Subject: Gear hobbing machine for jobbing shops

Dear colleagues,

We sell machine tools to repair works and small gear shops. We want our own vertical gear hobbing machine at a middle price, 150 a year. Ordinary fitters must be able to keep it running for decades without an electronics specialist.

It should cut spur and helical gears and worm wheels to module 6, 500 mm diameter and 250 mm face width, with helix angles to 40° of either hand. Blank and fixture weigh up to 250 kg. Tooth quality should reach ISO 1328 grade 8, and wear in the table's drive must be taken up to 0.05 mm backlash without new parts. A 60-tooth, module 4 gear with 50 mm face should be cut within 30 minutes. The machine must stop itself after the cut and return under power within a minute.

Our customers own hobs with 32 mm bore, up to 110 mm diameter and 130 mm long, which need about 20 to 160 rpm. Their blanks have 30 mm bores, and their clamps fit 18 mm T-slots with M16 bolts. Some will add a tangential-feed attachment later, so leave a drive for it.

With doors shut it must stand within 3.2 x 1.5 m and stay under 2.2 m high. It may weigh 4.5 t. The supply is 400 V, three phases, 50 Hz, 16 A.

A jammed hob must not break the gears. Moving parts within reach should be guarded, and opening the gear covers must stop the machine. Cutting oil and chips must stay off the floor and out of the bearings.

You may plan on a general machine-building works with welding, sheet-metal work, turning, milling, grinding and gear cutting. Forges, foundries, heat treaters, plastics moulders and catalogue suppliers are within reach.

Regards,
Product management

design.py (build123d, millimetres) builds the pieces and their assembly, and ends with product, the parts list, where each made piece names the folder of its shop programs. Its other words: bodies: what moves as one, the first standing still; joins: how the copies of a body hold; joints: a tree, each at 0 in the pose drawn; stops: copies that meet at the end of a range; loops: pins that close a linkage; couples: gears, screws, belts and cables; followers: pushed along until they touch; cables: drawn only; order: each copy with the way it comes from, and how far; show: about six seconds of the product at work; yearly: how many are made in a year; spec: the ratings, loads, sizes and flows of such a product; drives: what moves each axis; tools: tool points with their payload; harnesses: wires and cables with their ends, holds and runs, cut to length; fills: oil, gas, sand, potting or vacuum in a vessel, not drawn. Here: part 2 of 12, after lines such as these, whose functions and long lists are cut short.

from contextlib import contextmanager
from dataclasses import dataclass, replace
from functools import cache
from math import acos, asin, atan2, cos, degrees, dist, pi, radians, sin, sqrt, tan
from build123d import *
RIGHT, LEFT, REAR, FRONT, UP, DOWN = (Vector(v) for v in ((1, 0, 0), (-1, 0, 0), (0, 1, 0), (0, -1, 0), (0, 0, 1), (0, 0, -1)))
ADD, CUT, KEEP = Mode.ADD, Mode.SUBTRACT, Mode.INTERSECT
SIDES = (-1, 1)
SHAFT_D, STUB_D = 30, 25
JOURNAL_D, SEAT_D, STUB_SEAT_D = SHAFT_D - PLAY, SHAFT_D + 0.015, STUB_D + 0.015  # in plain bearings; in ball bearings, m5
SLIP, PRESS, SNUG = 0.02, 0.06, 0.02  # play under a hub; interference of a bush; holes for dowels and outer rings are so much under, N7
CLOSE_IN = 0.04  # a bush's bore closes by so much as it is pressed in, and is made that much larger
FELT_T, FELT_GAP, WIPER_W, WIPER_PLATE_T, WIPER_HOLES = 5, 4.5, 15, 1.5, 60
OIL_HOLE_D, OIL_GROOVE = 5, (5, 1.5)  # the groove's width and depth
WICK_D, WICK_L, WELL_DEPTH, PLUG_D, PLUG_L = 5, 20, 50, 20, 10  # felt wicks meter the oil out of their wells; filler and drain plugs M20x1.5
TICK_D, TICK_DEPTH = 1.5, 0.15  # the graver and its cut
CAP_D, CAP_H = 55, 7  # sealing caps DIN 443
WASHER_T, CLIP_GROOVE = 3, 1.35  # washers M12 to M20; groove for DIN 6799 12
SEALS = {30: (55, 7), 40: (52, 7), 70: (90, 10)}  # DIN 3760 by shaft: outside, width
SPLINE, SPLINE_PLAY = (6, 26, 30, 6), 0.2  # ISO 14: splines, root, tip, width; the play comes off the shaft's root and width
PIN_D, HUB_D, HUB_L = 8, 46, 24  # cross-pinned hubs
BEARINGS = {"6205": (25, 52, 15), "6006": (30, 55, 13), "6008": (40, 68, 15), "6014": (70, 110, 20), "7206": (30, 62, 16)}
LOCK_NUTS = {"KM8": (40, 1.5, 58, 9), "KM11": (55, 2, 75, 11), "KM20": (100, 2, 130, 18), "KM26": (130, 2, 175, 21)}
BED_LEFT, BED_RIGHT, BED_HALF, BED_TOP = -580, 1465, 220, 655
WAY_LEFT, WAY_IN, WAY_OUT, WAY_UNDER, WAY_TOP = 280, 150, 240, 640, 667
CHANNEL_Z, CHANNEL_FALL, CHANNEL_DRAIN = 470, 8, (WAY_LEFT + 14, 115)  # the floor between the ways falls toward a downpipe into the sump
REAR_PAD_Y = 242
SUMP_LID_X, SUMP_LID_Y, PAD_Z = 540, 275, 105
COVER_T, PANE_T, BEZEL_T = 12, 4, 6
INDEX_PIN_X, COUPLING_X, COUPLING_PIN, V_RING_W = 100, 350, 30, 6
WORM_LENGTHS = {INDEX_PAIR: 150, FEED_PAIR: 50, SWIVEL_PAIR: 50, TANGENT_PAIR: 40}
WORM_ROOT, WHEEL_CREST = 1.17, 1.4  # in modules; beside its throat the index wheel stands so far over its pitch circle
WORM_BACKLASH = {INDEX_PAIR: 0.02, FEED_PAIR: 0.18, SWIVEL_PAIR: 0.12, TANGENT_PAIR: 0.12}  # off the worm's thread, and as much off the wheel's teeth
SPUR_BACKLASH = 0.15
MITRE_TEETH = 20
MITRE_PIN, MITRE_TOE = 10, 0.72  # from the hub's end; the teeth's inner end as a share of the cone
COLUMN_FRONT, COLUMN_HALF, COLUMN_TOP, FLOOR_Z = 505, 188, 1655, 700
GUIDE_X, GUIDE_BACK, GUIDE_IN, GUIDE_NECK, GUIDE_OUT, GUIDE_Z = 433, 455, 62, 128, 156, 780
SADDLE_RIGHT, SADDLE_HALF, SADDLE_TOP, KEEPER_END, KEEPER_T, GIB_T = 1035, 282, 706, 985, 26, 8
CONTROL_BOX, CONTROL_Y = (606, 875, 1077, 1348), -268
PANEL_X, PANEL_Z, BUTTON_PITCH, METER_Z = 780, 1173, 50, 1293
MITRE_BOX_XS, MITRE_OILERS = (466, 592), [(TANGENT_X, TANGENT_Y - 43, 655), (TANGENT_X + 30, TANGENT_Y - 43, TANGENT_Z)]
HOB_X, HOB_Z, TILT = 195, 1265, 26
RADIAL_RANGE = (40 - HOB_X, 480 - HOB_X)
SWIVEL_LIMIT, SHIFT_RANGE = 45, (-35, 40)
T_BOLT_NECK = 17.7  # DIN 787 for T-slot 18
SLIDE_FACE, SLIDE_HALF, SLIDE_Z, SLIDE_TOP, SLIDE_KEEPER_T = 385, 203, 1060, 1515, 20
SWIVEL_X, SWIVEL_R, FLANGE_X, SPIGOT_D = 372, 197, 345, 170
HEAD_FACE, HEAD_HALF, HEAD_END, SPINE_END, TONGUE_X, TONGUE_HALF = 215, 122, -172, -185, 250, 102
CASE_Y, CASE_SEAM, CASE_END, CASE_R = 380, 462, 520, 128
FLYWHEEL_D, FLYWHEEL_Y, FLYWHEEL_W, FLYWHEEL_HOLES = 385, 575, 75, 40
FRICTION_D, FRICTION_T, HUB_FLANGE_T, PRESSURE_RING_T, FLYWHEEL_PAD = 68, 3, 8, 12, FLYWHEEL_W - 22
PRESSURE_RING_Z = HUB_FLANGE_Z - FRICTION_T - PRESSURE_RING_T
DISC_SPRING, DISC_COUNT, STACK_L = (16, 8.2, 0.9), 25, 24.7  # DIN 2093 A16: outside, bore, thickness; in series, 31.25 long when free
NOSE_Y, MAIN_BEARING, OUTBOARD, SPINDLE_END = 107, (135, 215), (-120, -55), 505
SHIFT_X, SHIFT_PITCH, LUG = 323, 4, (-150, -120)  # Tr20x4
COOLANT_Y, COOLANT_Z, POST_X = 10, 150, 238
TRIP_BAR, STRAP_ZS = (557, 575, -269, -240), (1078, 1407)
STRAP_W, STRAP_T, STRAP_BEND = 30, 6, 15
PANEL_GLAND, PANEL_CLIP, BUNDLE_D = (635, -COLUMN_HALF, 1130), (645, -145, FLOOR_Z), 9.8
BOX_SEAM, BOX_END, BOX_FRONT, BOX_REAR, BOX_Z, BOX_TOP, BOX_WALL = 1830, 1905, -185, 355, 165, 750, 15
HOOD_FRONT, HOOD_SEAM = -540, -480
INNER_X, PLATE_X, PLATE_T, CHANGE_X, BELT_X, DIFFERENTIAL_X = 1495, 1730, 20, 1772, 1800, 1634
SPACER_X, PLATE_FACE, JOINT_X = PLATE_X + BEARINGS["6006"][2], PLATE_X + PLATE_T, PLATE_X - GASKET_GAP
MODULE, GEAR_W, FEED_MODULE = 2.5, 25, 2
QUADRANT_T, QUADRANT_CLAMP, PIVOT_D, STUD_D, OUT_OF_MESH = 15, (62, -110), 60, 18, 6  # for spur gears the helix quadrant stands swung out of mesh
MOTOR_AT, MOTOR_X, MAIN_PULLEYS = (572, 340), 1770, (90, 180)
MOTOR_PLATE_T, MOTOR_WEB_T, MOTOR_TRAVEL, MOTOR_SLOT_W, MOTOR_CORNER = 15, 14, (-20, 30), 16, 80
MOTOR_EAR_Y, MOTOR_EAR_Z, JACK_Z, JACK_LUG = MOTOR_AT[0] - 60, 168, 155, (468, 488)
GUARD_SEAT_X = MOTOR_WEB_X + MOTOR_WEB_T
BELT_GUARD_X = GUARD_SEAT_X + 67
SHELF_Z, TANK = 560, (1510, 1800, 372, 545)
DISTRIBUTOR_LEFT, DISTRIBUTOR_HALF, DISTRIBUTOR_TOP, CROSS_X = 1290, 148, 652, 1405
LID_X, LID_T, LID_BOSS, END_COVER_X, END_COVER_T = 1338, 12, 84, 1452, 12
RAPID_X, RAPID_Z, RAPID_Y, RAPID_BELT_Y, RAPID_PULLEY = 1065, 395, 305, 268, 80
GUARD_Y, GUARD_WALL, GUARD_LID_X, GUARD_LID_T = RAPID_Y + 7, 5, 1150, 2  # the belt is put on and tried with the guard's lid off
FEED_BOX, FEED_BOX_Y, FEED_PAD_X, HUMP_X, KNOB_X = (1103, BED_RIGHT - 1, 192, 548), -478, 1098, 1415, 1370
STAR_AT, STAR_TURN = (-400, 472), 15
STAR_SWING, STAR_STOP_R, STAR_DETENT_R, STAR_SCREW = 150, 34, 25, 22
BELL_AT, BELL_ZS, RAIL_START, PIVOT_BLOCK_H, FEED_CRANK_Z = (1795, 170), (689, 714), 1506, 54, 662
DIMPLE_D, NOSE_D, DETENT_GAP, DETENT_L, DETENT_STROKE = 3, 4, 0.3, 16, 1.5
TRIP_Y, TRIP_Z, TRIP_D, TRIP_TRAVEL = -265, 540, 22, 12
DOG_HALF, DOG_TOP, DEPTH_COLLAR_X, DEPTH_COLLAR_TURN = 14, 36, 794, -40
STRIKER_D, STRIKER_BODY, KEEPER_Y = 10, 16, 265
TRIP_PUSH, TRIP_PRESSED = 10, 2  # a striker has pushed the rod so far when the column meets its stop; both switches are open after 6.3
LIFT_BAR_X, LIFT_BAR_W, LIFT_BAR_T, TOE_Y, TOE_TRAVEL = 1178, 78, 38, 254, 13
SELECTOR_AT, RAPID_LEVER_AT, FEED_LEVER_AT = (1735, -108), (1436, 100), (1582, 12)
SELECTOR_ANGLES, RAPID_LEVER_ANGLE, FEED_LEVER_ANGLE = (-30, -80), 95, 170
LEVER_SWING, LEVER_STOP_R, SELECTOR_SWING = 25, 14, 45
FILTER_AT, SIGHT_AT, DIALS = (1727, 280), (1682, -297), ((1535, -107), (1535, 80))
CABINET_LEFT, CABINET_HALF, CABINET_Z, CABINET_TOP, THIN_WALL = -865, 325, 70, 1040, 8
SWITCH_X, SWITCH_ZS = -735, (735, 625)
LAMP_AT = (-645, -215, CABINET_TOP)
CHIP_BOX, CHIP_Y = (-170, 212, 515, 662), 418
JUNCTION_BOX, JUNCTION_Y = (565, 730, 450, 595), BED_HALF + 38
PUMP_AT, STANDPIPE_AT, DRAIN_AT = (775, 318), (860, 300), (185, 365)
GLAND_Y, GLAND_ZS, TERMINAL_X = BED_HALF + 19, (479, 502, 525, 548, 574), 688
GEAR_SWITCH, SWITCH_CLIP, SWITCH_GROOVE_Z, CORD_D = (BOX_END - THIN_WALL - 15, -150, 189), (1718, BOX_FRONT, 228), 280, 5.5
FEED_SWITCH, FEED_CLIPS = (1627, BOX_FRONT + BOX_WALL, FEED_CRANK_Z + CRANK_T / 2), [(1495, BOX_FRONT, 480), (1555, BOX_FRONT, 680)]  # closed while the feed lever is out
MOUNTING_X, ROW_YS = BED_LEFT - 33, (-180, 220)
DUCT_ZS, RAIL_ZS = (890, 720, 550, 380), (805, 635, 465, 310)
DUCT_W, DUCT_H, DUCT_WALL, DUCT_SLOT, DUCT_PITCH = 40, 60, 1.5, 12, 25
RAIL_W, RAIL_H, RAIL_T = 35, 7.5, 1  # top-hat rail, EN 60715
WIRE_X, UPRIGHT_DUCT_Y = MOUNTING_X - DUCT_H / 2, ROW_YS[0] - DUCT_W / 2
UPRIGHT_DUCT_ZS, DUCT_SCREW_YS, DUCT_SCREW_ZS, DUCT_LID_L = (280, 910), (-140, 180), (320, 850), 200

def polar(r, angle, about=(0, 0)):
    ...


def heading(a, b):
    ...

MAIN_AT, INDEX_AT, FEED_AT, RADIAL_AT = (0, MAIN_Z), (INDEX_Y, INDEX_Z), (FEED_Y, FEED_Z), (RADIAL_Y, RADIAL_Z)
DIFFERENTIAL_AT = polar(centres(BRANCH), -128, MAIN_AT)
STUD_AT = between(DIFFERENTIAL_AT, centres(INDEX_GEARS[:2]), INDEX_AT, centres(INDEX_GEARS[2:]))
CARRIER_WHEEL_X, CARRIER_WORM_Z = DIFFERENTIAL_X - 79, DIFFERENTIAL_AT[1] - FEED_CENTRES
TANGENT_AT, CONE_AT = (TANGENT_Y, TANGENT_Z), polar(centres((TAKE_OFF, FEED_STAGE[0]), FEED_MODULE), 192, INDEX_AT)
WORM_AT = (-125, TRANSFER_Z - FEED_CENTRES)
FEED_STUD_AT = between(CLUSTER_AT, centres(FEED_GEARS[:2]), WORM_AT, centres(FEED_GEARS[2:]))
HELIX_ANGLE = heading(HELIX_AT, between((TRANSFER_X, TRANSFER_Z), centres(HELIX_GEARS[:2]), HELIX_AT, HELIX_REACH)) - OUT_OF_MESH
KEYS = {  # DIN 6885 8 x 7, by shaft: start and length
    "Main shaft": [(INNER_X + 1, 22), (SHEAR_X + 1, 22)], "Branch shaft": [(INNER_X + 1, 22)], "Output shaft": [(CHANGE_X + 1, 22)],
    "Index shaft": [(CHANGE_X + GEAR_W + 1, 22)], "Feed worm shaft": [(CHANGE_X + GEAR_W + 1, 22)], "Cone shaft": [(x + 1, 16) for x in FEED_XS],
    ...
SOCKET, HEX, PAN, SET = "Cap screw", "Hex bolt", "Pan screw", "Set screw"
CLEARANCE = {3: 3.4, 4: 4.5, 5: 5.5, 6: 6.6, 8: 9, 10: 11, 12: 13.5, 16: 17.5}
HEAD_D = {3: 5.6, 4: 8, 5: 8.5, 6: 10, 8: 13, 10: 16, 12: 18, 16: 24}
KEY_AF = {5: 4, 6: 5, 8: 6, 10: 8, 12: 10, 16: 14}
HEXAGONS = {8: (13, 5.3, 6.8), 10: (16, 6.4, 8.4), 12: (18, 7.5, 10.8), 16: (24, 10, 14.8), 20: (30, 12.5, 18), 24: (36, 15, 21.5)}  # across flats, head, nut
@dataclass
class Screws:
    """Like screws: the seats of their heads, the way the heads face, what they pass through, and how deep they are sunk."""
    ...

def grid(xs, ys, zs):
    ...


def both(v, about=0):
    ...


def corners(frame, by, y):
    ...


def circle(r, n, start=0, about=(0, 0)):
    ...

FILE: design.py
CLIP_SCREW = Screws(SOCKET, 6, 16, [(PANEL_CLIP[0], PANEL_CLIP[1] + 13, FLOOR_Z + 2)], UP, 2)
CONTROL_SCREWS = Screws(SOCKET, 8, 80, corners(CONTROL_BOX, 18, CONTROL_Y + 11), FRONT, 69, 11)
MITRE_BOX_SCREWS = Screws(SOCKET, 8, 25, grid(MITRE_BOX_XS, -SADDLE_HALF - 12, (655, 680)), FRONT, 12)
MITRE_BOX_DOWELS = grid(MITRE_BOX_XS, -SADDLE_HALF - 12, 667.5)
TANGENT_SCREWS = Screws(SOCKET, 8, 25, grid((402, 434), -SLIDE_HALF - 9, (1124, 1240)), FRONT, 9, 9)
TANGENT_DOWELS = grid(418, -SLIDE_HALF - 20, (1124, 1240))
STRAP_SCREWS = Screws(SOCKET, 8, 25, grid((400, 442), -SLIDE_HALF - STRAP_T, STRAP_ZS), FRONT, STRAP_T)
TRIP_BAR_SCREWS = Screws(SOCKET, 5, 16, grid(TRIP_BAR[0] + 4, TRIP_BAR[3] + STRAP_T, STRAP_ZS), REAR, STRAP_T)
BAR_DOG_ZS = (1110, 1236)
BAR_DOG_SCREW = Screws(SOCKET, 5, 16, [(7, 0, 0)], RIGHT, 7, 9)
VERNIER_SCREWS = Screws(PAN, 4, 12, grid(SWIVEL_X - 2, both(50), 1500), LEFT, 2)
HEAD_KEEPER_SCREWS = Screws(SOCKET, 8, 25, grid(HEAD_FACE - 8, (-130, -78, 46, 90, 150, 215), both(112)), LEFT, 8, 10)
BEARING_CAP_SCREWS = Screws(SOCKET, 16, 50, grid(HOB_X - 26, sum(MAIN_BEARING) / 2, both(52)), LEFT, 26, 20)
OUTBOARD_SCREWS = Screws(HEX, 12, 45, grid(HEAD_FACE - 22, (-104, -71), both(75)), LEFT, 22)
GEAR_COVER_SCREWS = Screws(SOCKET, 6, 16, [(x, CASE_SEAM + 6, z) for x, z in circle(121.5, 4, 45, (HOB_X, 0))], REAR, 6)
GEAR_COVER_DOWELS = [(x, CASE_SEAM - 8, z) for x, z in circle(121.5, 2, 90, (HOB_X, 0))]
CASE_RING_SCREWS = Screws(SOCKET, 6, 16, [(x, CASE_Y - 5, z) for x, z in circle(67, 3, 180, (HOB_X, 0))], FRONT, 5, 8)
SPINDLE_CAP_SCREWS = Screws(SOCKET, 6, 16, [(x, CASE_END + 5, z) for x, z in circle(66, 3, 180, (HOB_X, 0))], REAR, 5, 50)
END_PLATE_SCREWS = Screws(SOCKET, 6, 16, grid(both(26, SHIFT_X), SPINE_END - 6, both(64)), FRONT, 6, 8)
SWIVEL_WHEEL_SCREWS = Screws(SOCKET, 6, 16, [(SWIVEL_X + 5, y, z) for y, z in circle(169, 6)], RIGHT, 5, 33)
POST_SCREW = Screws(SOCKET, 8, 25, [(POST_X + 24, COOLANT_Y, HEAD_HALF + 8)], UP, 8)
FLYWHEEL_SCREWS = Screws(SOCKET, 8, 80, [(x, y, PRESSURE_RING_Z - STACK_L) for x, y in circle(39, 2, FLYWHEEL_HOLES + 90)], DOWN, STACK_L + PRESSURE_RING_T)
CASE_PLUG_ANGLES = (75, 152, 210, 262)
GEARBOX_SCREWS = Screws(SOCKET, 16, 50, grid(BED_RIGHT + 30, -122, (255, 345)) + grid(BED_RIGHT + 30, 185, (255, 530, 595)), RIGHT, 30)
PLATE_SCREWS = Screws(SOCKET, 8, 25, [p for ys, zs in (((-163, 0, 163, 326), 222), ((-163, 326), 425), ((-163, -40, 80, 326), 630), ((120, 226), 712)) for p in grid(PLATE_X + 11, ys, zs)], RIGHT, 11, 9)
PLATE_DOWELS = [(PLATE_FACE, -163, 320), (PLATE_FACE, 326, 530)]
CARRIER_FLANGE_SCREWS = Screws(SOCKET, 6, 16, [(PLATE_X - 6, y, z) for y, z in circle(43, 3, 180, DIFFERENTIAL_AT)], LEFT, 6, 14)
CARRIER_FLANGE_DOWELS = [(PLATE_X + 8, y, z) for y, z in circle(43, 2, 30, DIFFERENTIAL_AT)]
PIVOT_SCREWS = Screws(SOCKET, 8, 80, grid(BELL_AT[0] + 13, BELL_AT[1], (BELL_ZS[0] - 46, BELL_ZS[0] - 31)), RIGHT, BELL_AT[0] + 13 - PLATE_FACE)
CORD_CLIPS = list(zip([SWITCH_CLIP, *FEED_CLIPS], (RIGHT, UP, RIGHT)))  # and the way their cable runs
CORD_CLIP_SCREWS = Screws(SOCKET, 6, 16, [Vector(at) + FRONT * 2 + FRONT.cross(way) * 13 for at, way in CORD_CLIPS], FRONT, 2)
END_COVER_SCREWS = Screws(SOCKET, 6, 16, grid(END_COVER_X + 5, both(141), (510, 600)) + grid(END_COVER_X + 5, (-60, 75), CHANNEL_Z + 7), RIGHT, 5, 7)
HOOD_SCREWS = Screws(SOCKET, 8, 25, grid((1510, 1620), BOX_FRONT - 12, (192, 722)), FRONT, 12)
HOOD_COVER_SCREWS = Screws(HEX, 8, 30, grid(1740, HOOD_SEAM + THIN_WALL, (183, 720)), REAR, 2 * THIN_WALL)  # reached only through the gear door, which stops the machine
TRAY_SCREWS = Screws(SOCKET, 8, 25, grid((1520, 1680), (-140, 300), BOX_Z - 7), DOWN, 7, 16)
DISTRIBUTOR_SCREWS = Screws(SOCKET, 8, 25, grid((1385, 1438), (-20, 115), CHANNEL_Z + 14), UP, 14)
DISTRIBUTOR_LID_SCREWS = Screws(SOCKET, 6, 16, grid((1358, 1392), both(141), DISTRIBUTOR_TOP + 5), UP, 5, 8)
FEED_BOX_SCREWS = Screws(SOCKET, 12, 30, grid((1140, 1270, 1400), -BED_HALF - 12, (168, 580)), FRONT, 12, 6)
FEED_COVER_SCREWS = Screws(SOCKET, 6, 16, [p for p in grid((1121, 1284, 1447), FEED_BOX_Y - 7, (206, 350, 525)) if (p[0], p[2]) != (1284, 350)], FRONT, 7, 12)
CLUTCH_SCREWS = Screws(SOCKET, 6, 16, [(HUMP_X - 8, y, z) for y, z in circle(45, 3, 30, TANGENT_AT)], LEFT, 8, 14)
MOTOR_SCREWS = Screws(HEX, 12, 30, [(MOTOR_X - 14 - WASHER_T, y, z) for y, z in circle(107.5, 4, 45, MOTOR_AT)], LEFT, 14 + WASHER_T)  # IEC 112 B5
MOTOR_PLATE_SCREWS = Screws(HEX, 12, 30, grid(GUARD_SEAT_X + WASHER_T, both(40, MOTOR_AT[0] - sum(MOTOR_TRAVEL) / 2), both(105, MOTOR_AT[1])), RIGHT, MOTOR_WEB_T + WASHER_T)
JACK_SCREWS = Screws(HEX, 12, 90, grid(MOTOR_X + MOTOR_PLATE_T / 2, MOTOR_EAR_Y - 90, both(JACK_Z, MOTOR_AT[1])), FRONT, 0)
MOTOR_BRACKET_SCREWS = Screws(HEX, 12, 30, grid((1640, 1700), BOX_REAR + 15, both(110, MOTOR_AT[1])), REAR, 15)
BELT_GUARD_SCREWS = Screws(SOCKET, 8, 80, grid(BELT_GUARD_X, 388, both(122, MOTOR_AT[1])), RIGHT, BELT_GUARD_X - GUARD_SEAT_X)
SHELF_SCREWS = Screws(SOCKET, 8, 25, grid((1520, 1610, 1700), BOX_REAR + 5, SHELF_Z - 38), REAR, 5)
TANK_SCREWS = Screws(SOCKET, 8, 25, grid((TANK[0] - 12, TANK[1] + 12), (400, 520), SHELF_Z + 5), UP, 5)
RAPID_SCREWS = Screws(HEX, 8, 30, grid(both(62.5, RAPID_X), (RAPID_Y + 50, RAPID_Y + 150), RAPID_Z - 92), DOWN, 12)  # IEC 80 feet
RAPID_BRACKET_SCREWS = Screws(HEX, 12, 30, grid(both(60, RAPID_X), BED_HALF + 12, RAPID_Z - 150), REAR, 12)
RAPID_GUARD_SCREWS = Screws(SOCKET, 6, 16, [(1180, BED_HALF + GUARD_WALL, 470), (1295, BED_HALF + GUARD_WALL, 544)], REAR, GUARD_WALL)
GUARD_LID_SCREWS = Screws(PAN, 4, 12, [(x, GUARD_Y, z) for x, z in ((1170, 536), (1175, 372), (1400, 520), (1445, 737))], REAR, GUARD_LID_T)
CABINET_SCREWS = Screws(HEX, 12, 30, grid(BED_LEFT - THIN_WALL, both(150), (200, 580)), LEFT, THIN_WALL)
MOUNTING_SCREWS = Screws(SOCKET, 8, 25, grid(MOUNTING_X, both(230), (170, 900)), LEFT, 3)
RAIL_SCREWS = Screws(PAN, 4, 12, grid(MOUNTING_X - RAIL_T, (-160, 20, 200), RAIL_ZS), LEFT, RAIL_T)
DUCT_SCREWS = Screws(PAN, 4, 12, grid(MOUNTING_X - DUCT_WALL, DUCT_SCREW_YS, DUCT_ZS) + grid(MOUNTING_X - DUCT_WALL, UPRIGHT_DUCT_Y, DUCT_SCREW_ZS), LEFT, DUCT_WALL)
EARTH_SCREWS = Screws(SOCKET, 6, 16, grid(MOUNTING_X - 1, -238, (320, 135)), LEFT, 1)  # in the plate and in the cabinet
LAMP_SCREWS = Screws(SOCKET, 6, 16, grid(both(40, LAMP_AT[0]), LAMP_AT[1], CABINET_TOP + 8), UP, 8, 25)
SWITCH_SCREWS = Screws(PAN, 4, 12, [p for z in SWITCH_ZS for p in grid(both(38, SWITCH_X), -CABINET_HALF, both(16, z))], FRONT, THIN_WALL)
CABINET_SIDE_SCREWS = Screws(PAN, 4, 12, grid(CABINET_LEFT + 26, -CABINET_HALF, (775, 960)), FRONT, 0)
CHIP_BOX_SCREWS = Screws(HEX, 12, 30, grid((CHIP_BOX[0] - 18, CHIP_BOX[1] + 18), REAR_PAD_Y + 14, 590), REAR, 14)
JUNCTION_SCREWS = Screws(SOCKET, 8, 80, corners(JUNCTION_BOX, 12, JUNCTION_Y + COVER_T)[1:3], REAR, 50)
TERMINAL_SCREWS = Screws(PAN, 4, 12, grid(TERMINAL_X - 29, BED_HALF + 3, (480, 570)), REAR, 3)
PUMP_SCREWS = Screws(SOCKET, 8, 25, [(x, y, PAD_Z + 12) for x, y in circle(74, 4, 45, PUMP_AT)], UP, 12)
TRIP_BRACKET_X = 303
TRIP_SLOT = (TRIP_BRACKET_X - TRIP_TRAVEL - 4, TRIP_BRACKET_X + TRIP_TRAVEL + 3)
TRIP_BRACKET_SCREWS = Screws(SOCKET, 8, 80, grid(TRIP_BRACKET_X, -BED_HALF - 53, both(25, TRIP_Z)), FRONT, 53, 8)
LIMIT_SWITCHES, SWITCH_HEAD = ((379, 400), (990, 425)), 62
STRIKER_XS = [x - travel - side * (DOG_HALF + STRIKER_BODY / 2 - TRIP_PUSH) for (x, _), travel, side in zip(LIMIT_SWITCHES, RADIAL_RANGE, SIDES)]
SWITCH_ENTRY = (LIMIT_SWITCHES[1][0] + 15, -BED_HALF, LIMIT_SWITCHES[1][1] - 15)
CONDUIT_D, CONDUIT_WALL, CONDUIT_BEND = 20, 2, 40
CONDUIT_WAY = [(x + along, y, z + up) for x, z in LIMIT_SWITCHES[:1] for along, y, up in ((44, -256, 5), (172, -256, 5), (172, -204, 21))]
LIMIT_SCREWS = Screws(SOCKET, 6, 16, [p for x, z in LIMIT_SWITCHES for p in grid(both(54, x), -BED_HALF - 6, z + 50)], FRONT, 6)
TOE_SCREWS = {side: Screws(HEX, 12, 90, grid(both(22, LIFT_BAR_X), side * TOE_Y, WAY_TOP + LIFT_BAR_T), UP, 65) for side in SIDES}
FILTER_SCREWS = Screws(HEX, 8, 30, [(x, y, BOX_TOP + 10) for x, y in circle(52, 4, 45, FILTER_AT)], UP, 10)
DIAL_SCREWS = Screws(PAN, 3, 8, [p for x, y in DIALS for p in grid(x, both(42, y), BOX_TOP + 3)], UP, 3)
PANEL_SCREWS = Screws(PAN, 3, 8, grid(both(67, PANEL_X), CONTROL_Y - 2, both(67, PANEL_Z)), FRONT, 2)
METER_SCREWS = Screws(PAN, 3, 8, grid(both(31, PANEL_X), CONTROL_Y - 3, both(31, METER_Z)), FRONT, 3, 8)

# Instruction plates: width, height, the middle of the back, and the way they face
SMALL_PLATE = (62, 48)  # one blank serves the three small ones
PLATES = {
    "Type plate": (112, 46, (718, -COLUMN_HALF, 1616), FRONT),
    "Number plate": (100, 34, (737, -COLUMN_HALF, 1398), FRONT),
    "Feed plate": (86, 66, (696, -COLUMN_HALF, 908), FRONT),
    "Rating plate": (102, 98, (-728, -CABINET_HALF, 890), FRONT),
    "Switch plate": (*SMALL_PLATE, (SWITCH_X, -CABINET_HALF, 682), FRONT),
    "Speed plate": (85, 150, (1735, 62, BOX_TOP), UP),
    "Lever plate": (*SMALL_PLATE[::-1], (1520, -12, BOX_TOP), UP),
    "Rapid plate": (*SMALL_PLATE, (1393, 0, DISTRIBUTOR_TOP + 12), UP),
}


def place(at, way=UP, across=None, turn=0):
    """A piece's z along way and its x along across, then turned about its z."""
    across = across or (REAR if abs(Vector(way).X) > 0.9 else RIGHT)
    return Location(Plane(at, x_dir=across, z_dir=way)) * Rot(0, 0, turn)


def lengthwise(x, yz, turn=0, way=RIGHT):
    """A place on a shaft along x; the piece's x lies turn degrees from +y toward +z."""
    return place((x, *yz), way, Vector(0, *polar(1, turn)))


QUADRANTS = {
    "index": lengthwise(PLATE_FACE, INDEX_AT, heading(INDEX_AT, STUD_AT)),
    "feed": lengthwise(PLATE_FACE, WORM_AT, heading(WORM_AT, FEED_STUD_AT)),
    "helix": place((CARRIER_WHEEL_X, BOX_FRONT, CARRIER_WORM_Z), FRONT, turn=HELIX_ANGLE),
}
QUADRANT_SCREWS = {name: Screws(HEX, 12, 30, [(at * Pos(*polar(*QUADRANT_CLAMP), QUADRANT_T)).position], at.z_axis.direction, QUADRANT_T) for name, at in QUADRANTS.items()}
# A lever's seat has its x in the middle of the swing: the detent lies that way, and the stop pin opposite
FEED_SEAT = Location((*FEED_LEVER_AT, BOX_TOP), (0, 0, FEED_LEVER_ANGLE + LEVER_SWING / 2))
RAPID_SEAT = Location((*RAPID_LEVER_AT, DISTRIBUTOR_TOP + LID_BOSS), (0, 0, RAPID_LEVER_ANGLE - LEVER_SWING))
STAR_SEAT = lengthwise(FEED_PAD_X, STAR_AT, STAR_TURN, LEFT)


def plate_screws(name):
    width, height, at, way = PLATES[name]
    return Screws(PAN, 3, 8, [(place(at, way) * Pos(p)).position for p in grid(both(width / 2 - 5), both(height / 2 - 5), 1.5)], way, 1.5)


# Wipers: for each the middle of its lip; z is the face that it is screwed to, and y points away from the way
WIPER_L = WAY_OUT - WAY_IN
WIPERS = {
    "Saddle": [place((x, y, WAY_TOP), way, UP.cross(way)) for x, way in ((GUIDE_BACK, LEFT), (SADDLE_RIGHT, RIGHT)) for y in both(WAY_IN + WIPER_L / 2)],
    "Slide": [place((GUIDE_X, y, z), way, LEFT.cross(way)) for z, way in ((SLIDE_Z, DOWN), (SLIDE_TOP, UP)) for y in both(GUIDE_IN + 38)],
}


def wiper_screws(name):
    grip = FELT_GAP + WIPER_PLATE_T
    return [Screws(PAN, 4, 12, [(at * Pos(p)).position for p in grid(both(WIPER_HOLES / 2), WIPER_W / 2, grip)], at.z_axis.direction, grip) for at in WIPERS[name]]


# ---------------------------------------------------------------- Features


BATCH = []


@contextmanager
def cuts():
    """The cuts made inside are taken from the part in one go."""
    BATCH.append([])
    yield
    feature(BATCH.pop(), CUT)


def feature(solids, mode):
    if BATCH:
        BATCH[-1] += solids
    else:
        add(solids, mode=mode)


def outline(points):
    """A sketch through corners (u, v) or (u, v, radius)."""
    runs = []
    for before, corner, after in zip(points[-1:] + points[:-1], points, points[1:] + points[:1]):
        at, r = Vector(*corner[:2]), corner[2] if len(corner) > 2 else 0
        a, b = ((Vector(*p[:2]) - at).normalized() for p in (before, after))
        half = radians(a.get_angle(b)) / 2
        runs.append([at + a * (r / tan(half)), at + (a + b).normalized() * (r / sin(half) - r), at + b * (r / tan(half))] if r else [at])
    edges = [Edge.make_three_point_arc(*run) for run in runs if len(run) == 3]
    edges += [Edge.make_line(a[-1], b[0]) for a, b in zip(runs, runs[1:] + runs[:1]) if (b[0] - a[-1]).length > 1e-6]
    return Sketch([Face(Wire(edges))])


def frame(u0, u1, v0, v1, r=0):
    """A rectangle's corners; r may be a pair, for the low and the high u."""
    low, high = r if isinstance(r, tuple) else (r, r)
    (u0, u1), (v0, v1) = sorted((u0, u1)), sorted((v0, v1))
    return [(u0, v0, low), (u1, v0, high), (u1, v1, high), (u0, v1, low)]


def mirrored(points):
    """Half an outline, completed across v = 0."""
    return points + [(p[0], -p[1], *p[2:]) for p in reversed(points)]


def footing(half, level, r):
    """The outline of the blends on both sides of a wall that stands on a floor."""
    side = [(half + r, level - 1), (half + r, level), (half, level, r), (half, level + r)]
    return side + [(-p[0], *p[1:]) for p in reversed(side)]


def section(axis, shape, at):
    """A sketch across an axis: (y, z) across X, (x, z) across Y, (x, y) across Z."""
    plane = {"X": Plane.YZ.offset(at), "Y": Plane.XZ.offset(-at), "Z": Plane.XY.offset(at)}[axis]
    return plane * (outline(shape) if isinstance(shape, list) else shape)


def prism(axis, shape, start, end, mode=ADD, edge=0, draft=0):
    """An outline extruded from start to end, narrowing by draft; edge rounds the rim at the end, or, as a pair, both rims."""
    way = {"X": RIGHT, "Y": REAR, "Z": UP}[axis] * (1 if end > start else -1)
    faces = [face if face.normal_at().dot(way) > 0 else -face for face in section(axis, shape, start).faces()]
    solids = list(extrude(faces, abs(end - start), taper=draft, mode=Mode.PRIVATE).solids())
    for side, r in zip((0, -1), edge if isinstance(edge, tuple) else (0, edge)):
        if r:
            solids = [solid.fillet(r, solid.faces().sort_by(Axis((0, 0, 0), way))[side].edges()) for solid in solids]
    feature(solids, mode)


def block(x0, x1, y0, y1, z0, z1, mode=ADD, r=0, edge=0, draft=0):
    prism("Z", frame(x0, x1, y0, y1, r), z0, z1, mode, edge, draft)


def lofted(axis, rows, mode=ADD, ruled=False):
    loft([section(axis, shape, at).face() for at, shape in rows], ruled=ruled, mode=mode)


def sharp_edges(inside, spans):
    """The part's inside or outside corners that lie within spans of x, y and z; a single number is a plane."""
    meeting = {}
    for face in faces():
        for edge in face.edges():
            meeting.setdefault(edge, []).append((edge, face))
    spans = {"xyz".index(axis): sorted(span) if isinstance(span, tuple) else (span, span) for axis, span in spans.items()}
    for (edge, first), (_, second) in (pair for pair in meeting.values() if len(pair) == 2):
        if edge.length > 0.01 and all(low - 0.1 < tuple(edge @ t)[k] < high + 0.1 for k, (low, high) in spans.items() for t in (0, 0.25, 0.5, 0.75, 1)):
            turn = first.normal_at(edge @ 0.5).cross(second.normal_at(edge @ 0.5)).dot(edge % 0.5)
            if abs(turn) > 0.1 and (turn < 0) == inside:
                yield edge


def blend(r, **spans):
    fillet(list(sharp_edges(True, spans)), r)


def round_off(r, **spans):
    fillet(list(sharp_edges(False, spans)), r)


def rods(starts, way, d, length, mode=ADD):
    feature([Solid.make_cylinder(d / 2, length, Plane(at, z_dir=way)) for at in (starts if isinstance(starts, list) else [starts])], mode)


def bores(starts, way, d, depth):
    rods(starts, way, d, depth, CUT)


def turned(profile, at=(0, 0, 0), way=UP, mode=ADD):
    """A profile of (radius, height) revolved about way."""
    feature(revolve(Plane(at, z_dir=way).location * section("Y", profile, 0), Axis(at, way), mode=Mode.PRIVATE).solids(), mode)


def ring(outside, inside, start, end, mode=ADD):
    turned(frame(inside / 2, outside / 2, start, end), mode=mode)


def ball(at, d):
    with Locations(at):
        Sphere(d / 2)


def stepped(start, *steps):
    """A shaft along z from start through steps of (diameter, end), with chamfered ends."""
    profile, z = [], start
    for d, end in steps:
        profile, z = profile + [(d / 2, z), (d / 2, end)], end
    first, last = profile[0][0], profile[-1][0]
    turned([(0, start), (first - 1, start), (first, start + 1), *profile[1:-1], (last, z - 1), (last - 1, z), (0, z)])


def centre_bore(d, start, end, lead=0.5):
    """A bore along z, with a lead-in at each end."""
    turned([(0, start), (d / 2 + lead, start), (d / 2, start + lead), (d / 2, end - lead), (d / 2 + lead, end), (0, end)], mode=CUT)


def relief(d, pitch, shoulder, side):
    """The groove that a thread runs out in, on one side of its shoulder."""
    ring(d + 1, d - 1.5 * pitch, shoulder, shoulder + side * 2 * pitch, CUT)


def bush(bore, outside, length, close_in=CLOSE_IN):
    """A plain bush that is pressed in."""
    with BuildPart() as plain:
        stepped(0, (outside + PRESS, length))
        centre_bore(bore + close_in, 0, length)
    return plain.part


def housing_d(number):
    return BEARINGS[number][1] - SNUG


def blind_seat(number, at, way, sunk=0):
    """A bearing's seat, with a recess behind the inner ring."""
    bores(at, way, housing_d(number), sunk + BEARINGS[number][2])
    bores(at, way, BEARINGS[number][1] - 10, sunk + BEARINGS[number][2] + 1.5)


def zigzag(start, end, near, far, legs):
    """The outline of an oil groove that runs from start to end along u, to and fro between two values of v."""
    middle = [(start + (end - start) * k / legs, (near, far)[k % 2]) for k in range(legs + 1)]
    r = OIL_GROOVE[0] / 2 * dist(*middle[:2]) * legs / abs(end - start)
    return [(u, v + r, 2) for u, v in middle] + [(u, v - r, 2) for u, v in reversed(middle)]

def bent(points, d, radius, bore=0):
    """Rod or tube bent through points."""
    with BuildLine() as path:
        FilletPolyline(*points, radius=radius)
    with BuildSketch(Plane(points[0], z_dir=Vector(points[1]) - Vector(points[0]))) as stock:
        Circle(d / 2)
        if bore:
            Circle(bore / 2, mode=CUT)
    sweep(stock.sketch, path.wire())


def hexagon(across_flats):
    return circle(across_flats / sqrt(3), 6)


def square_end(across_flats, start, end):
    for side in SIDES:
        block(side * across_flats / 2, side * across_flats, *both(across_flats), start, end, CUT)
        block(*both(across_flats), side * across_flats / 2, side * across_flats, start, end, CUT)


def bearing_seats(*starts, width=16):
    rods([(0, 0, z) for z in starts], UP, SEAT_D, width)


def sector(at, r, start, end, height, mode=ADD):
    feature([Solid.make_cylinder(r, height, Plane(at, x_dir=Vector(polar(1, start)), z_dir=UP), end - start)], mode)


def cross_holes(*heights, d=PIN_D):
    bores([(-40, 0, z) for z in heights], RIGHT, d, 80)


def keyseat(d, width, depth, start, end):
    prism("X", frame(*both(width / 2), start, end, width / 2), d / 2 - depth, d / 2 + 1, CUT)


def key_seats(shaft, d=SHAFT_D):
    for start, length in KEYS[shaft]:
        keyseat(d, 8, 4, start, start + length)


def geared_shaft(start, *steps, seat=CHANGE_X, width=GEAR_W):
    """A stepped shaft that ends in a seat for a change gear, and a thread M20."""
    stepped(start, *steps, (SHAFT_D - SLIP, seat + width - 1), (20, seat + width + 24))
    ring(21, 16.4, seat + width + 2, seat + width + 6, CUT)


def keyed_bore(d, width, depth, start, end):
    bores((0, 0, start), UP, d, end - start)
    block(0, d / 2 + depth, *both(width / 2), start, end, CUT)


def spline_sketch(spline, grooves=False):
    count, root, tip, width = spline
    play = SPLINE_PLAY if grooves else 0
    with BuildSketch() as sketch:
        if grooves:
            Circle(tip / 2 + 0.1)
        Circle((root - play) / 2, mode=CUT if grooves else ADD)
        with PolarLocations(tip / 4, count):
            Rectangle(tip / 2 + 0.6, width - play, mode=CUT if grooves else ADD)
    return sketch.sketch


def splines(start, end, spline=SPLINE, turn=0):
    prism("Z", Rot(0, 0, turn) * spline_sketch(spline, True), start, end, CUT)


def splined_bore(start, end, spline=SPLINE):
    prism("Z", spline_sketch(spline), start, end, CUT)


def tick_marks(r, count, length, long_every, span=360, start=0):
    """A scale round a rim: where the graver's axis stands, and each tick's length."""
    return [(polar(r + TICK_D / 2 - TICK_DEPTH, start + span * k / count), length if k % long_every else 1.5 * length) for k in range(count + (span < 360))]


def ticks(marks, z):
    with cuts():
        for at, length in marks:
            bores((*at, z), UP, TICK_D, length)


HAND_TICKS, SHIFT_TICKS = tick_marks(54, 60, 5, 10, start=90), tick_marks(18, 20, 2.5, 5, start=90)  # 0.1 and 0.2 mm a tick
STAR_TICKS = tick_marks(42, 2, 5, 1, 2 * STAR_SWING, -90 - STAR_SWING)
SWIVEL_TICKS = tick_marks(SWIVEL_R, 2 * SWIVEL_LIMIT, 5, 5, 2 * SWIVEL_LIMIT, 90 - SWIVEL_LIMIT)


def drilled(*patterns):
    """Clearance holes and counterbores for screws."""
    with cuts():
        for s in patterns:
            bores(list(s.seats), -s.way, CLEARANCE[s.d], s.grip)
            if s.sink:
                bores(list(s.seats), s.way, HEAD_D[s.d] + (2 if s.d > 6 else 1), s.sink)


def tapped(*patterns):
    with cuts():
        for s in patterns:
            lead = 2 * s.length if s.kind == SET else -s.grip
            bores([Vector(at) + s.way * lead for at in s.seats], -s.way, s.d, s.length + lead + s.d / 2)


def wick_wells(mouths):
    """The plug's thread, the well, and the hole for the wick in its floor."""
    for d, depth in ((PLUG_D, PLUG_L + 5), (18, WELL_DEPTH), (WICK_D, WELL_DEPTH + WICK_L + 2)):
        bores(mouths, DOWN, d, depth)


def with_holes(casting, screws):
    with BuildPart() as piece:
        add(casting)
        drilled(screws)
    return piece.part


# ---------------------------------------------------------------- Teeth and belts

PRESSURE = radians(20)


def half_tooth(module, teeth, r, backlash):
    """Half the angle, in radians, that an involute tooth spans at radius r."""
    pitch = module * teeth / 2
    roll = acos(min(1, pitch * cos(PRESSURE) / r))
    return (pi * module / 2 - backlash) / (2 * pitch) + tan(PRESSURE) - PRESSURE - tan(roll) + roll


def gear_sketch(module, teeth, backlash=SPUR_BACKLASH, turn=0):
    """Involute teeth, one of them on +x."""
    pitch = module * teeth / 2
    root, tip = pitch - 1.25 * module, pitch + module
    foot = max(root, pitch * cos(PRESSURE))
    radii = [foot + (tip - foot) * f for f in (0, 0.15, 0.4, 0.7, 1)]
    edges = []
    for k in range(teeth):
        middle, step = turn + 360 * k / teeth, 360 / teeth
        rise, fall = ([polar(r, middle + side * degrees(half_tooth(module, teeth, r, backlash))) for r in radii] for side in SIDES)
        wide = degrees(half_tooth(module, teeth, foot, backlash))
        edges += [Edge.make_spline([Vector(p) for p in flank]) for flank in (rise, fall)]
        edges += [Edge.make_three_point_arc(rise[-1], polar(tip, middle), fall[-1]), Edge.make_three_point_arc(*(polar(root, middle + a) for a in (wide, step / 2, step - wide)))]
        if foot > root:
            edges += [Edge.make_line(polar(root, a), polar(foot, a)) for a in both(wide, middle)]
    return Sketch([Face(Wire(edges))])


def wheel_teeth(pair, width):
    """A worm wheel's teeth about z = 0, inclined by the lead angle of its right-hand worm."""
    module, worm_d, teeth = pair
    twist = degrees(width / worm_d / teeth)
    lofted("Z", [(side * width / 2, gear_sketch(module, teeth, WORM_BACKLASH[pair], side * twist)) for side in SIDES], ruled=True)


def generated(pair, z, r, offset, lean):
    """The point of a wheel's flank at height z that its right-hand worm touches. In the worm's axial section the touching point lies
    at radius r and offset from the thread's middle, and its normal leans by so many radians from the radius."""
    module, worm_d, teeth = pair
    pitch, depth = module * teeth / 2, sqrt(r * r - z * z)
    x, thread_y = pitch + worm_d / 2 - depth, offset + module / 2 * asin(z / r)
    y = (pitch - x) * r * sin(lean) / (depth * cos(lean) + module / 2 * z / r * sin(lean))  # where the normal passes through the pitch point
    return Vector(x, y, z).rotate(Axis.Z, degrees((thread_y - y) / pitch))


def wheel_space(pair, z):
    """The outline of a tooth space at height z: two flanks and a round root."""
    module, worm_d, _ = pair
    tip, crest, steep = worm_d / 2 + module, dist((0, z), (worm_d / 2 - WHEEL_CREST * module, 0)), pi / 2 - PRESSURE

    def half(r):
        return pi * module / 4 + WORM_BACKLASH[pair] / 2 - (r - worm_d / 2) * tan(PRESSURE)

    nose, radii = half(tip) / cos(PRESSURE), [tip + (crest - tip) * k / 4 for k in range(5)]
    a, b = ([generated(pair, z, r, side * half(r), side * steep) for r in radii] for side in SIDES)
    root = [generated(pair, z, tip + nose * (cos(lean) - cos(steep)), nose * sin(lean), lean) for lean in (steep * k / 3 for k in range(-3, 4))]
    return Wire([*(Edge.make_spline(run, parameters=list(range(len(run)))) for run in (a[::-1], root, b)), Edge.make_line(b[-1], a[-1])])


def throated_blank(pair, width):
    module, worm_d, teeth = pair
    Cylinder(module * (teeth / 2 + WHEEL_CREST), width)
    Torus((module * teeth + worm_d) / 2, worm_d / 2 - module, mode=CUT)


def throated_teeth(pair, width):
    """Cuts a blank's teeth so that they wrap round the worm and touch it in lines; a tooth is on +x."""
    teeth = pair[2]
    space = Solid.make_loft([wheel_space(pair, (width / 2 + 1) * k / 4) for k in range(-4, 5)])
    add([Rot(0, 0, 360 * (k + 0.5) / teeth) * space for k in range(teeth)], mode=CUT)


@cache
def worm_thread(pair):
    """A single-start right-hand worm about z = 0, with a gap on +x."""
    (module, d, _), length = pair, WORM_LENGTHS[pair]
    lead, root, over = pi * module, d / 2 - WORM_ROOT * module, d / 2 + 1.1 * module
    turns = int(length / 2 / lead) + 2
    gap = mirrored([(r, lead / 4 + WORM_BACKLASH[pair] / 2 + (r - d / 2) * tan(PRESSURE)) for r in (root, over)])
    groove = Solid.sweep(section("Y", gap, 0).face(), Wire([Edge.make_helix(lead, lead, d / 2)]), is_frenet=True)
    with BuildPart() as worm:
        Cylinder(d / 2 + module, length, rotation=(0, 0, 45))
        chamfer(worm.edges().filter_by(GeomType.CIRCLE), 2.4 * module)
        for k in range(-turns, turns):
            add(Pos(0, 0, k * lead) * groove, mode=CUT, clean=False)
    return worm.part


def mitre_heel(module, height, share=1):
    """Radius and z on the back cone, a height over the pitch cone; share moves the point toward the apex."""
    cone = module * MITRE_TEETH / sqrt(2)
    return ((cone + height) / sqrt(2) * share, (cone - height) / sqrt(2) * share)


def mitre_flank(module, side):
    """Foot, pitch point and tip of one flank of a tooth space at the heel; the flank runs straight to the apex."""
    cone, points = module * MITRE_TEETH / sqrt(2), []
    for height in (-module, 0, 1.15 * module):
        r, z = mitre_heel(module, height)
        tooth = half_tooth(module, MITRE_TEETH * sqrt(2), cone + height, 0.08 * module) * (cone + height) / r
        points.append(Vector(*polar(r, -90 / MITRE_TEETH + side * (180 / MITRE_TEETH - degrees(tooth))), z))
    return points


def mitre_space(module):
    """The arcs of a tooth space at the heel, each through three points: a flank, the round root, the other flank."""
    (r, z), (a, b) = mitre_heel(module, -1.25 * module), (mitre_flank(module, side) for side in SIDES)
    return [a[::-1], [a[0], Vector(*polar(r, -90 / MITRE_TEETH), z), b[0]], b]


@cache
def mitre_teeth(size):
    """A mitre gear's toothed cone, its apex at the origin and its back toward +z, with a flank on +x."""
    module, back, _ = size

    def gap(z):
        arcs = [[p * (z / p.Z) for p in arc] for arc in mitre_space(module)]
        return Wire([*(Edge.make_three_point_arc(*arc) for arc in arcs), Edge.make_line(arcs[2][2], arcs[0][0])])

    (toe_under, toe_tip), (heel_under, heel_tip) = ([mitre_heel(module, height * module, share) for height in (-1.8, 1)] for share in (MITRE_TOE, 1))
    space = Solid.make_loft([gap(toe_tip[1] - module), gap(back - 1)], ruled=True)
    with BuildPart() as gear:
        turned([(0, toe_under[1]), toe_under, toe_tip, heel_tip, heel_under, (heel_under[0], back), (0, back)])
        add([Rot(0, 0, 360 * k / MITRE_TEETH) * space for k in range(MITRE_TEETH)], mode=CUT)
    return gear.part


def groove_profile(grooves):
    """SPZ grooves as (height over the pitch circle, place across the rim)."""
    return [(h, 8 + 12 * k + u) for k in range(grooves) for h, u in ((2, -4.9), (-9, -1.2), (-9, 1.2), (2, 4.9))]


def pulley_rim(d, grooves):
    turned([(0, 0), (d / 2 + 2, 0), *[(d / 2 + h, z) for h, z in groove_profile(grooves)], (d / 2 + 2, 4 + 12 * grooves), (0, 4 + 12 * grooves)])


def hull(a, ra, b, rb):
    """The sketch that a band round two circles encloses."""
    along, spread = heading(a, b), degrees(acos((ra - rb) / dist(a, b)))
    with BuildSketch() as sketch:
        with BuildLine():
            ThreePointArc(polar(ra, along + spread, a), polar(ra, along + 180, a), polar(ra, along - spread, a))
            Line(polar(ra, along - spread, a), polar(rb, along - spread, b))
            ThreePointArc(polar(rb, along - spread, b), polar(rb, along, b), polar(rb, along + spread, b))
            Line(polar(rb, along + spread, b), polar(ra, along + spread, a))
        make_face()
    return sketch.sketch


def v_belt(a, da, b, db, grooves):
    """A banded SPZ belt round two pulleys."""
    ribs = [(h, 8 + 12 * k + u) for k in range(grooves) for h, u in ((3.1, -5.27), (-5.7, -2.31), (-5.7, 2.31), (3.1, 5.27))]
    with BuildPart() as belt:
        prism("Z", hull(a, da / 2 + 5, b, db / 2 + 5), ribs[0][1], ribs[-1][1])
        lofted("Z", [(z, hull(a, da / 2 + h, b, db / 2 + h)) for h, z in ribs], CUT, ruled=True)
    return belt.part


# ---------------------------------------------------------------- Standard parts


def make_screw(kind, d, length):
    with BuildPart() as screw:
        turned([(0, -length), (d / 2 - 0.6, -length), (d / 2, 0.6 - length), (d / 2, 0), (0, 0)])
        if kind == SOCKET:
            turned([(0, 0), (HEAD_D[d] / 2, 0), (HEAD_D[d] / 2, 0.9 * d), (HEAD_D[d] / 2 - 0.09 * d, d), (0, d)])
            prism("Z", hexagon(KEY_AF[d]), 0.45 * d, d, CUT)
        elif kind == HEX:
            prism("Z", hexagon(HEXAGONS[d][0]), 0, HEXAGONS[d][1])
        elif kind == PAN:
            turned([(0, 0), (HEAD_D[d] / 2, 0), (HEAD_D[d] / 2, 0.78 * d, 0.4 * d), (0, 0.78 * d)])
        else:
            prism("Z", hexagon(d / 2), -0.6 * d, 0, CUT)
    return screw.part


def make_nut(d):
    with BuildPart() as nut:
        prism("Z", hexagon(HEXAGONS[d][0]), 0, HEXAGONS[d][2])
        Hole(d / 2)
    return nut.part


def make_washer(bore, outside, thickness):
    with BuildPart() as washer:
        ring(outside, bore, 0, thickness)
    return washer.part


def make_pin(d, length):
    with BuildPart() as pin:
        turned([(0, 0), (d / 2 - 0.6, 0), (d / 2, 0.6), (d / 2, length - 0.6), (d / 2 - 0.6, length), (0, length)])
    return pin.part


def make_spring_pin(d, length):
    """ISO 8752, as driven in."""
    with BuildPart() as pin:
        add(make_pin(d, length))
        bores((0, 0, 0), UP, 0.6 * d, length)
        block(0, d, *both(0.06 * d), 0, length, CUT)
    return pin.part


def make_shaft_seal(d):
    """DIN 3760 A; its lip and open side face +z."""
    r, rim, width = d / 2, SEALS[d][0] / 2 + 0.1, SEALS[d][1]
    with BuildPart() as seal:
        turned([(r + 1, 0), (rim, 0), (rim, width), (rim - 1.6, width), (rim - 1.6, 1.6), (r + 3, 1.6), (r + 3, width - 1), (r + 0.8, width - 1), (r - 0.3, width - 2), (r + 1, 2)])
    return seal.part


def make_key(width, height, length):
    """DIN 6885 A, lying on x = 0 along z."""
    with BuildPart() as key:
        prism("X", frame(*both(width / 2), 0, length, width / 2), 0, height)
    return key.part


def make_bearing_ring(number, outer):
    """An angular-contact bearing's row of balls is drawn as a ridge of its inner ring."""
    bore, outside, width = BEARINGS[number]
    race, back = (bore + 0.32 * (outside - bore) + 0.6 * outer) / 2, (outside if outer else bore) / 2
    row = [(race, width / 4), (race + 3, width * 0.4), (race + 3, width * 0.6), (race, width * 0.75)] * number.startswith("7")
    with BuildPart() as piece:
        turned([(back, 0), (race, 0), *row, (race, width), (back, width)])
    return piece.part


def make_lock_nut(size):
    d, _, outside, width = LOCK_NUTS[size]
    with BuildPart() as nut:
        ring(outside, d, 0, width)
        with PolarLocations(outside / 2, 4):
            Box(5, 7, 2 * width, mode=CUT)
    return nut.part


def make_disc_springs():
    """A stack in series, as fitted."""
    outside, bore, thickness = DISC_SPRING
    height = STACK_L / DISC_COUNT
    with BuildPart() as stack:
        ring(outside, bore, 0, STACK_L)
        with cuts():
            for k in range(1, DISC_COUNT):
                mouth, gap = (outside if k % 2 else bore) / 2, height - thickness
                turned([(mouth, k * height - gap), (mouth, k * height + gap), ((outside + bore) / 4, k * height)], mode=CUT)
    return stack.part


def make_e_clip():
    with BuildPart() as clip:
        ring(23, 12, 0, 1.3)
        block(-12, 0, -5.2, 5.2, 0, 1.3, CUT)
    return clip.part


def make_t_bolt():
    """DIN 787 M16 for T-slot 18; the head bears on z = 0."""
    with BuildPart() as bolt:
        block(-14, 14, -14, 14, -10, 0, r=3)
        block(*both(T_BOLT_NECK / 2), *both(T_BOLT_NECK / 2), 0, 10, r=4)
        rods((0, 0, 0), UP, 16, 75)
    return bolt.part


def make_shoulder_screw(d, length, thread_d, thread_l, head_d, head_h):
    """Its shoulder stands on z = 0."""
    with BuildPart() as screw:
        stepped(-thread_l, (thread_d, 0), (d - SLIP, length), (head_d, length + head_h))
        prism("Z", hexagon(d / 2), length + 0.4 * head_h, length + head_h, CUT)
    return screw.part


def make_sealing_cap():
    """DIN 443."""
    r = CAP_D / 2
    with BuildPart() as cap:
        turned([(0, 0), (r + PRESS / 2, 0, 1.5), (r + PRESS / 2, CAP_H), (r - 1.5, CAP_H), (r - 1.5, 1.5), (0, 1.5)])
    return cap.part


def make_screw_plug():
    """DIN 906; its face lies on z = 0."""
    with BuildPart() as plug:
        stepped(-PLUG_L, (PLUG_D, 0))
        prism("Z", hexagon(10), -5, 0, CUT)
    return plug.part


def make_detent():
    """A spring plunger M8; its face lies on z = 0."""
    with BuildPart() as body:
        stepped(-DETENT_L, (8, 0))
        bores((0, 0, 0), DOWN, NOSE_D + 0.1, 4)
        bores((0, 0, -4), DOWN, NOSE_D + 1.2, 1 + DETENT_STROKE)
        prism("Z", hexagon(4), -DETENT_L, 3 - DETENT_L, CUT)
    return body.part


def make_detent_nose():
    with BuildPart() as nose:
        rods((0, 0, -5), UP, NOSE_D + 1, 1)
        turned([(0, -4), (NOSE_D / 2, -4), (NOSE_D / 2, DETENT_STROKE, NOSE_D / 2), (0, DETENT_STROKE)])
    return nose.part


def make_o_ring(bore, cord):
    with BuildPart() as seal:
        Torus((bore + cord) / 2, cord / 2)
    return seal.part


def make_eye_bolt(d):
    """DIN 580."""
    with BuildPart() as bolt:
        stepped(-1.5 * d, (d, 0), (2.4 * d, 0.6 * d))
        with Locations((0, 0, 2.1 * d)):
            Torus(1.55 * d, 0.42 * d, rotation=(0, 90, 0))
        ring(4 * d, d, -d, 0, CUT)
    return bolt.part


def make_ball_knob(d, thread):
    """DIN 319; its hole opens toward -z and ends at the centre."""
    with BuildPart() as knob:
        Sphere(d / 2)
        bores((0, 0, -0.42 * d), DOWN, d, d)
        bores((0, 0, 0), DOWN, thread, d)
    return knob.part


def make_oiler(cap):
    with BuildPart() as oiler:
        stepped(-8, (8, 0), (12, 5), (cap, 11))
    return oiler.part


def make_wick():
    """Felt cord, a tight fit in its hole; its top lies on z = 0."""
    with BuildPart() as wick:
        rods((0, 0, 0), DOWN, WICK_D + 0.5, WICK_L)
    return wick.part


def make_v_ring():
    """V-30A; its lip bears on z = 0."""
    r = SHAFT_D / 2
    with BuildPart() as seal:
        turned([(r - 0.2, V_RING_W), (r - 0.2, 2.2), (r + 3.4, -0.3), (r + 4, 0.4), (r + 1.6, 2.6), (r + 4, 2.8), (r + 4, V_RING_W)])
    return seal.part


def make_plate(name):
    width, height, _, _ = PLATES[name]
    with BuildPart() as plate:
        block(*both(width / 2), *both(height / 2), 0, 1.5, r=2)
        with GridLocations(width - 10, height - 10, 2, 2):
            Hole(CLEARANCE[3] / 2)
    return plate.part


def wiper_strip(lip, thickness):
    with BuildPart() as strip:
        block(*both(WIPER_L / 2), lip, WIPER_W, 0, thickness, r=1)
        bores(grid(both(WIPER_HOLES / 2), WIPER_W / 2, 0), UP, CLEARANCE[4], thickness)
    return strip.part


def make_wiper():
    return wiper_strip(-0.5, FELT_T)


def make_wiper_plate():
    return wiper_strip(1, WIPER_PLATE_T)
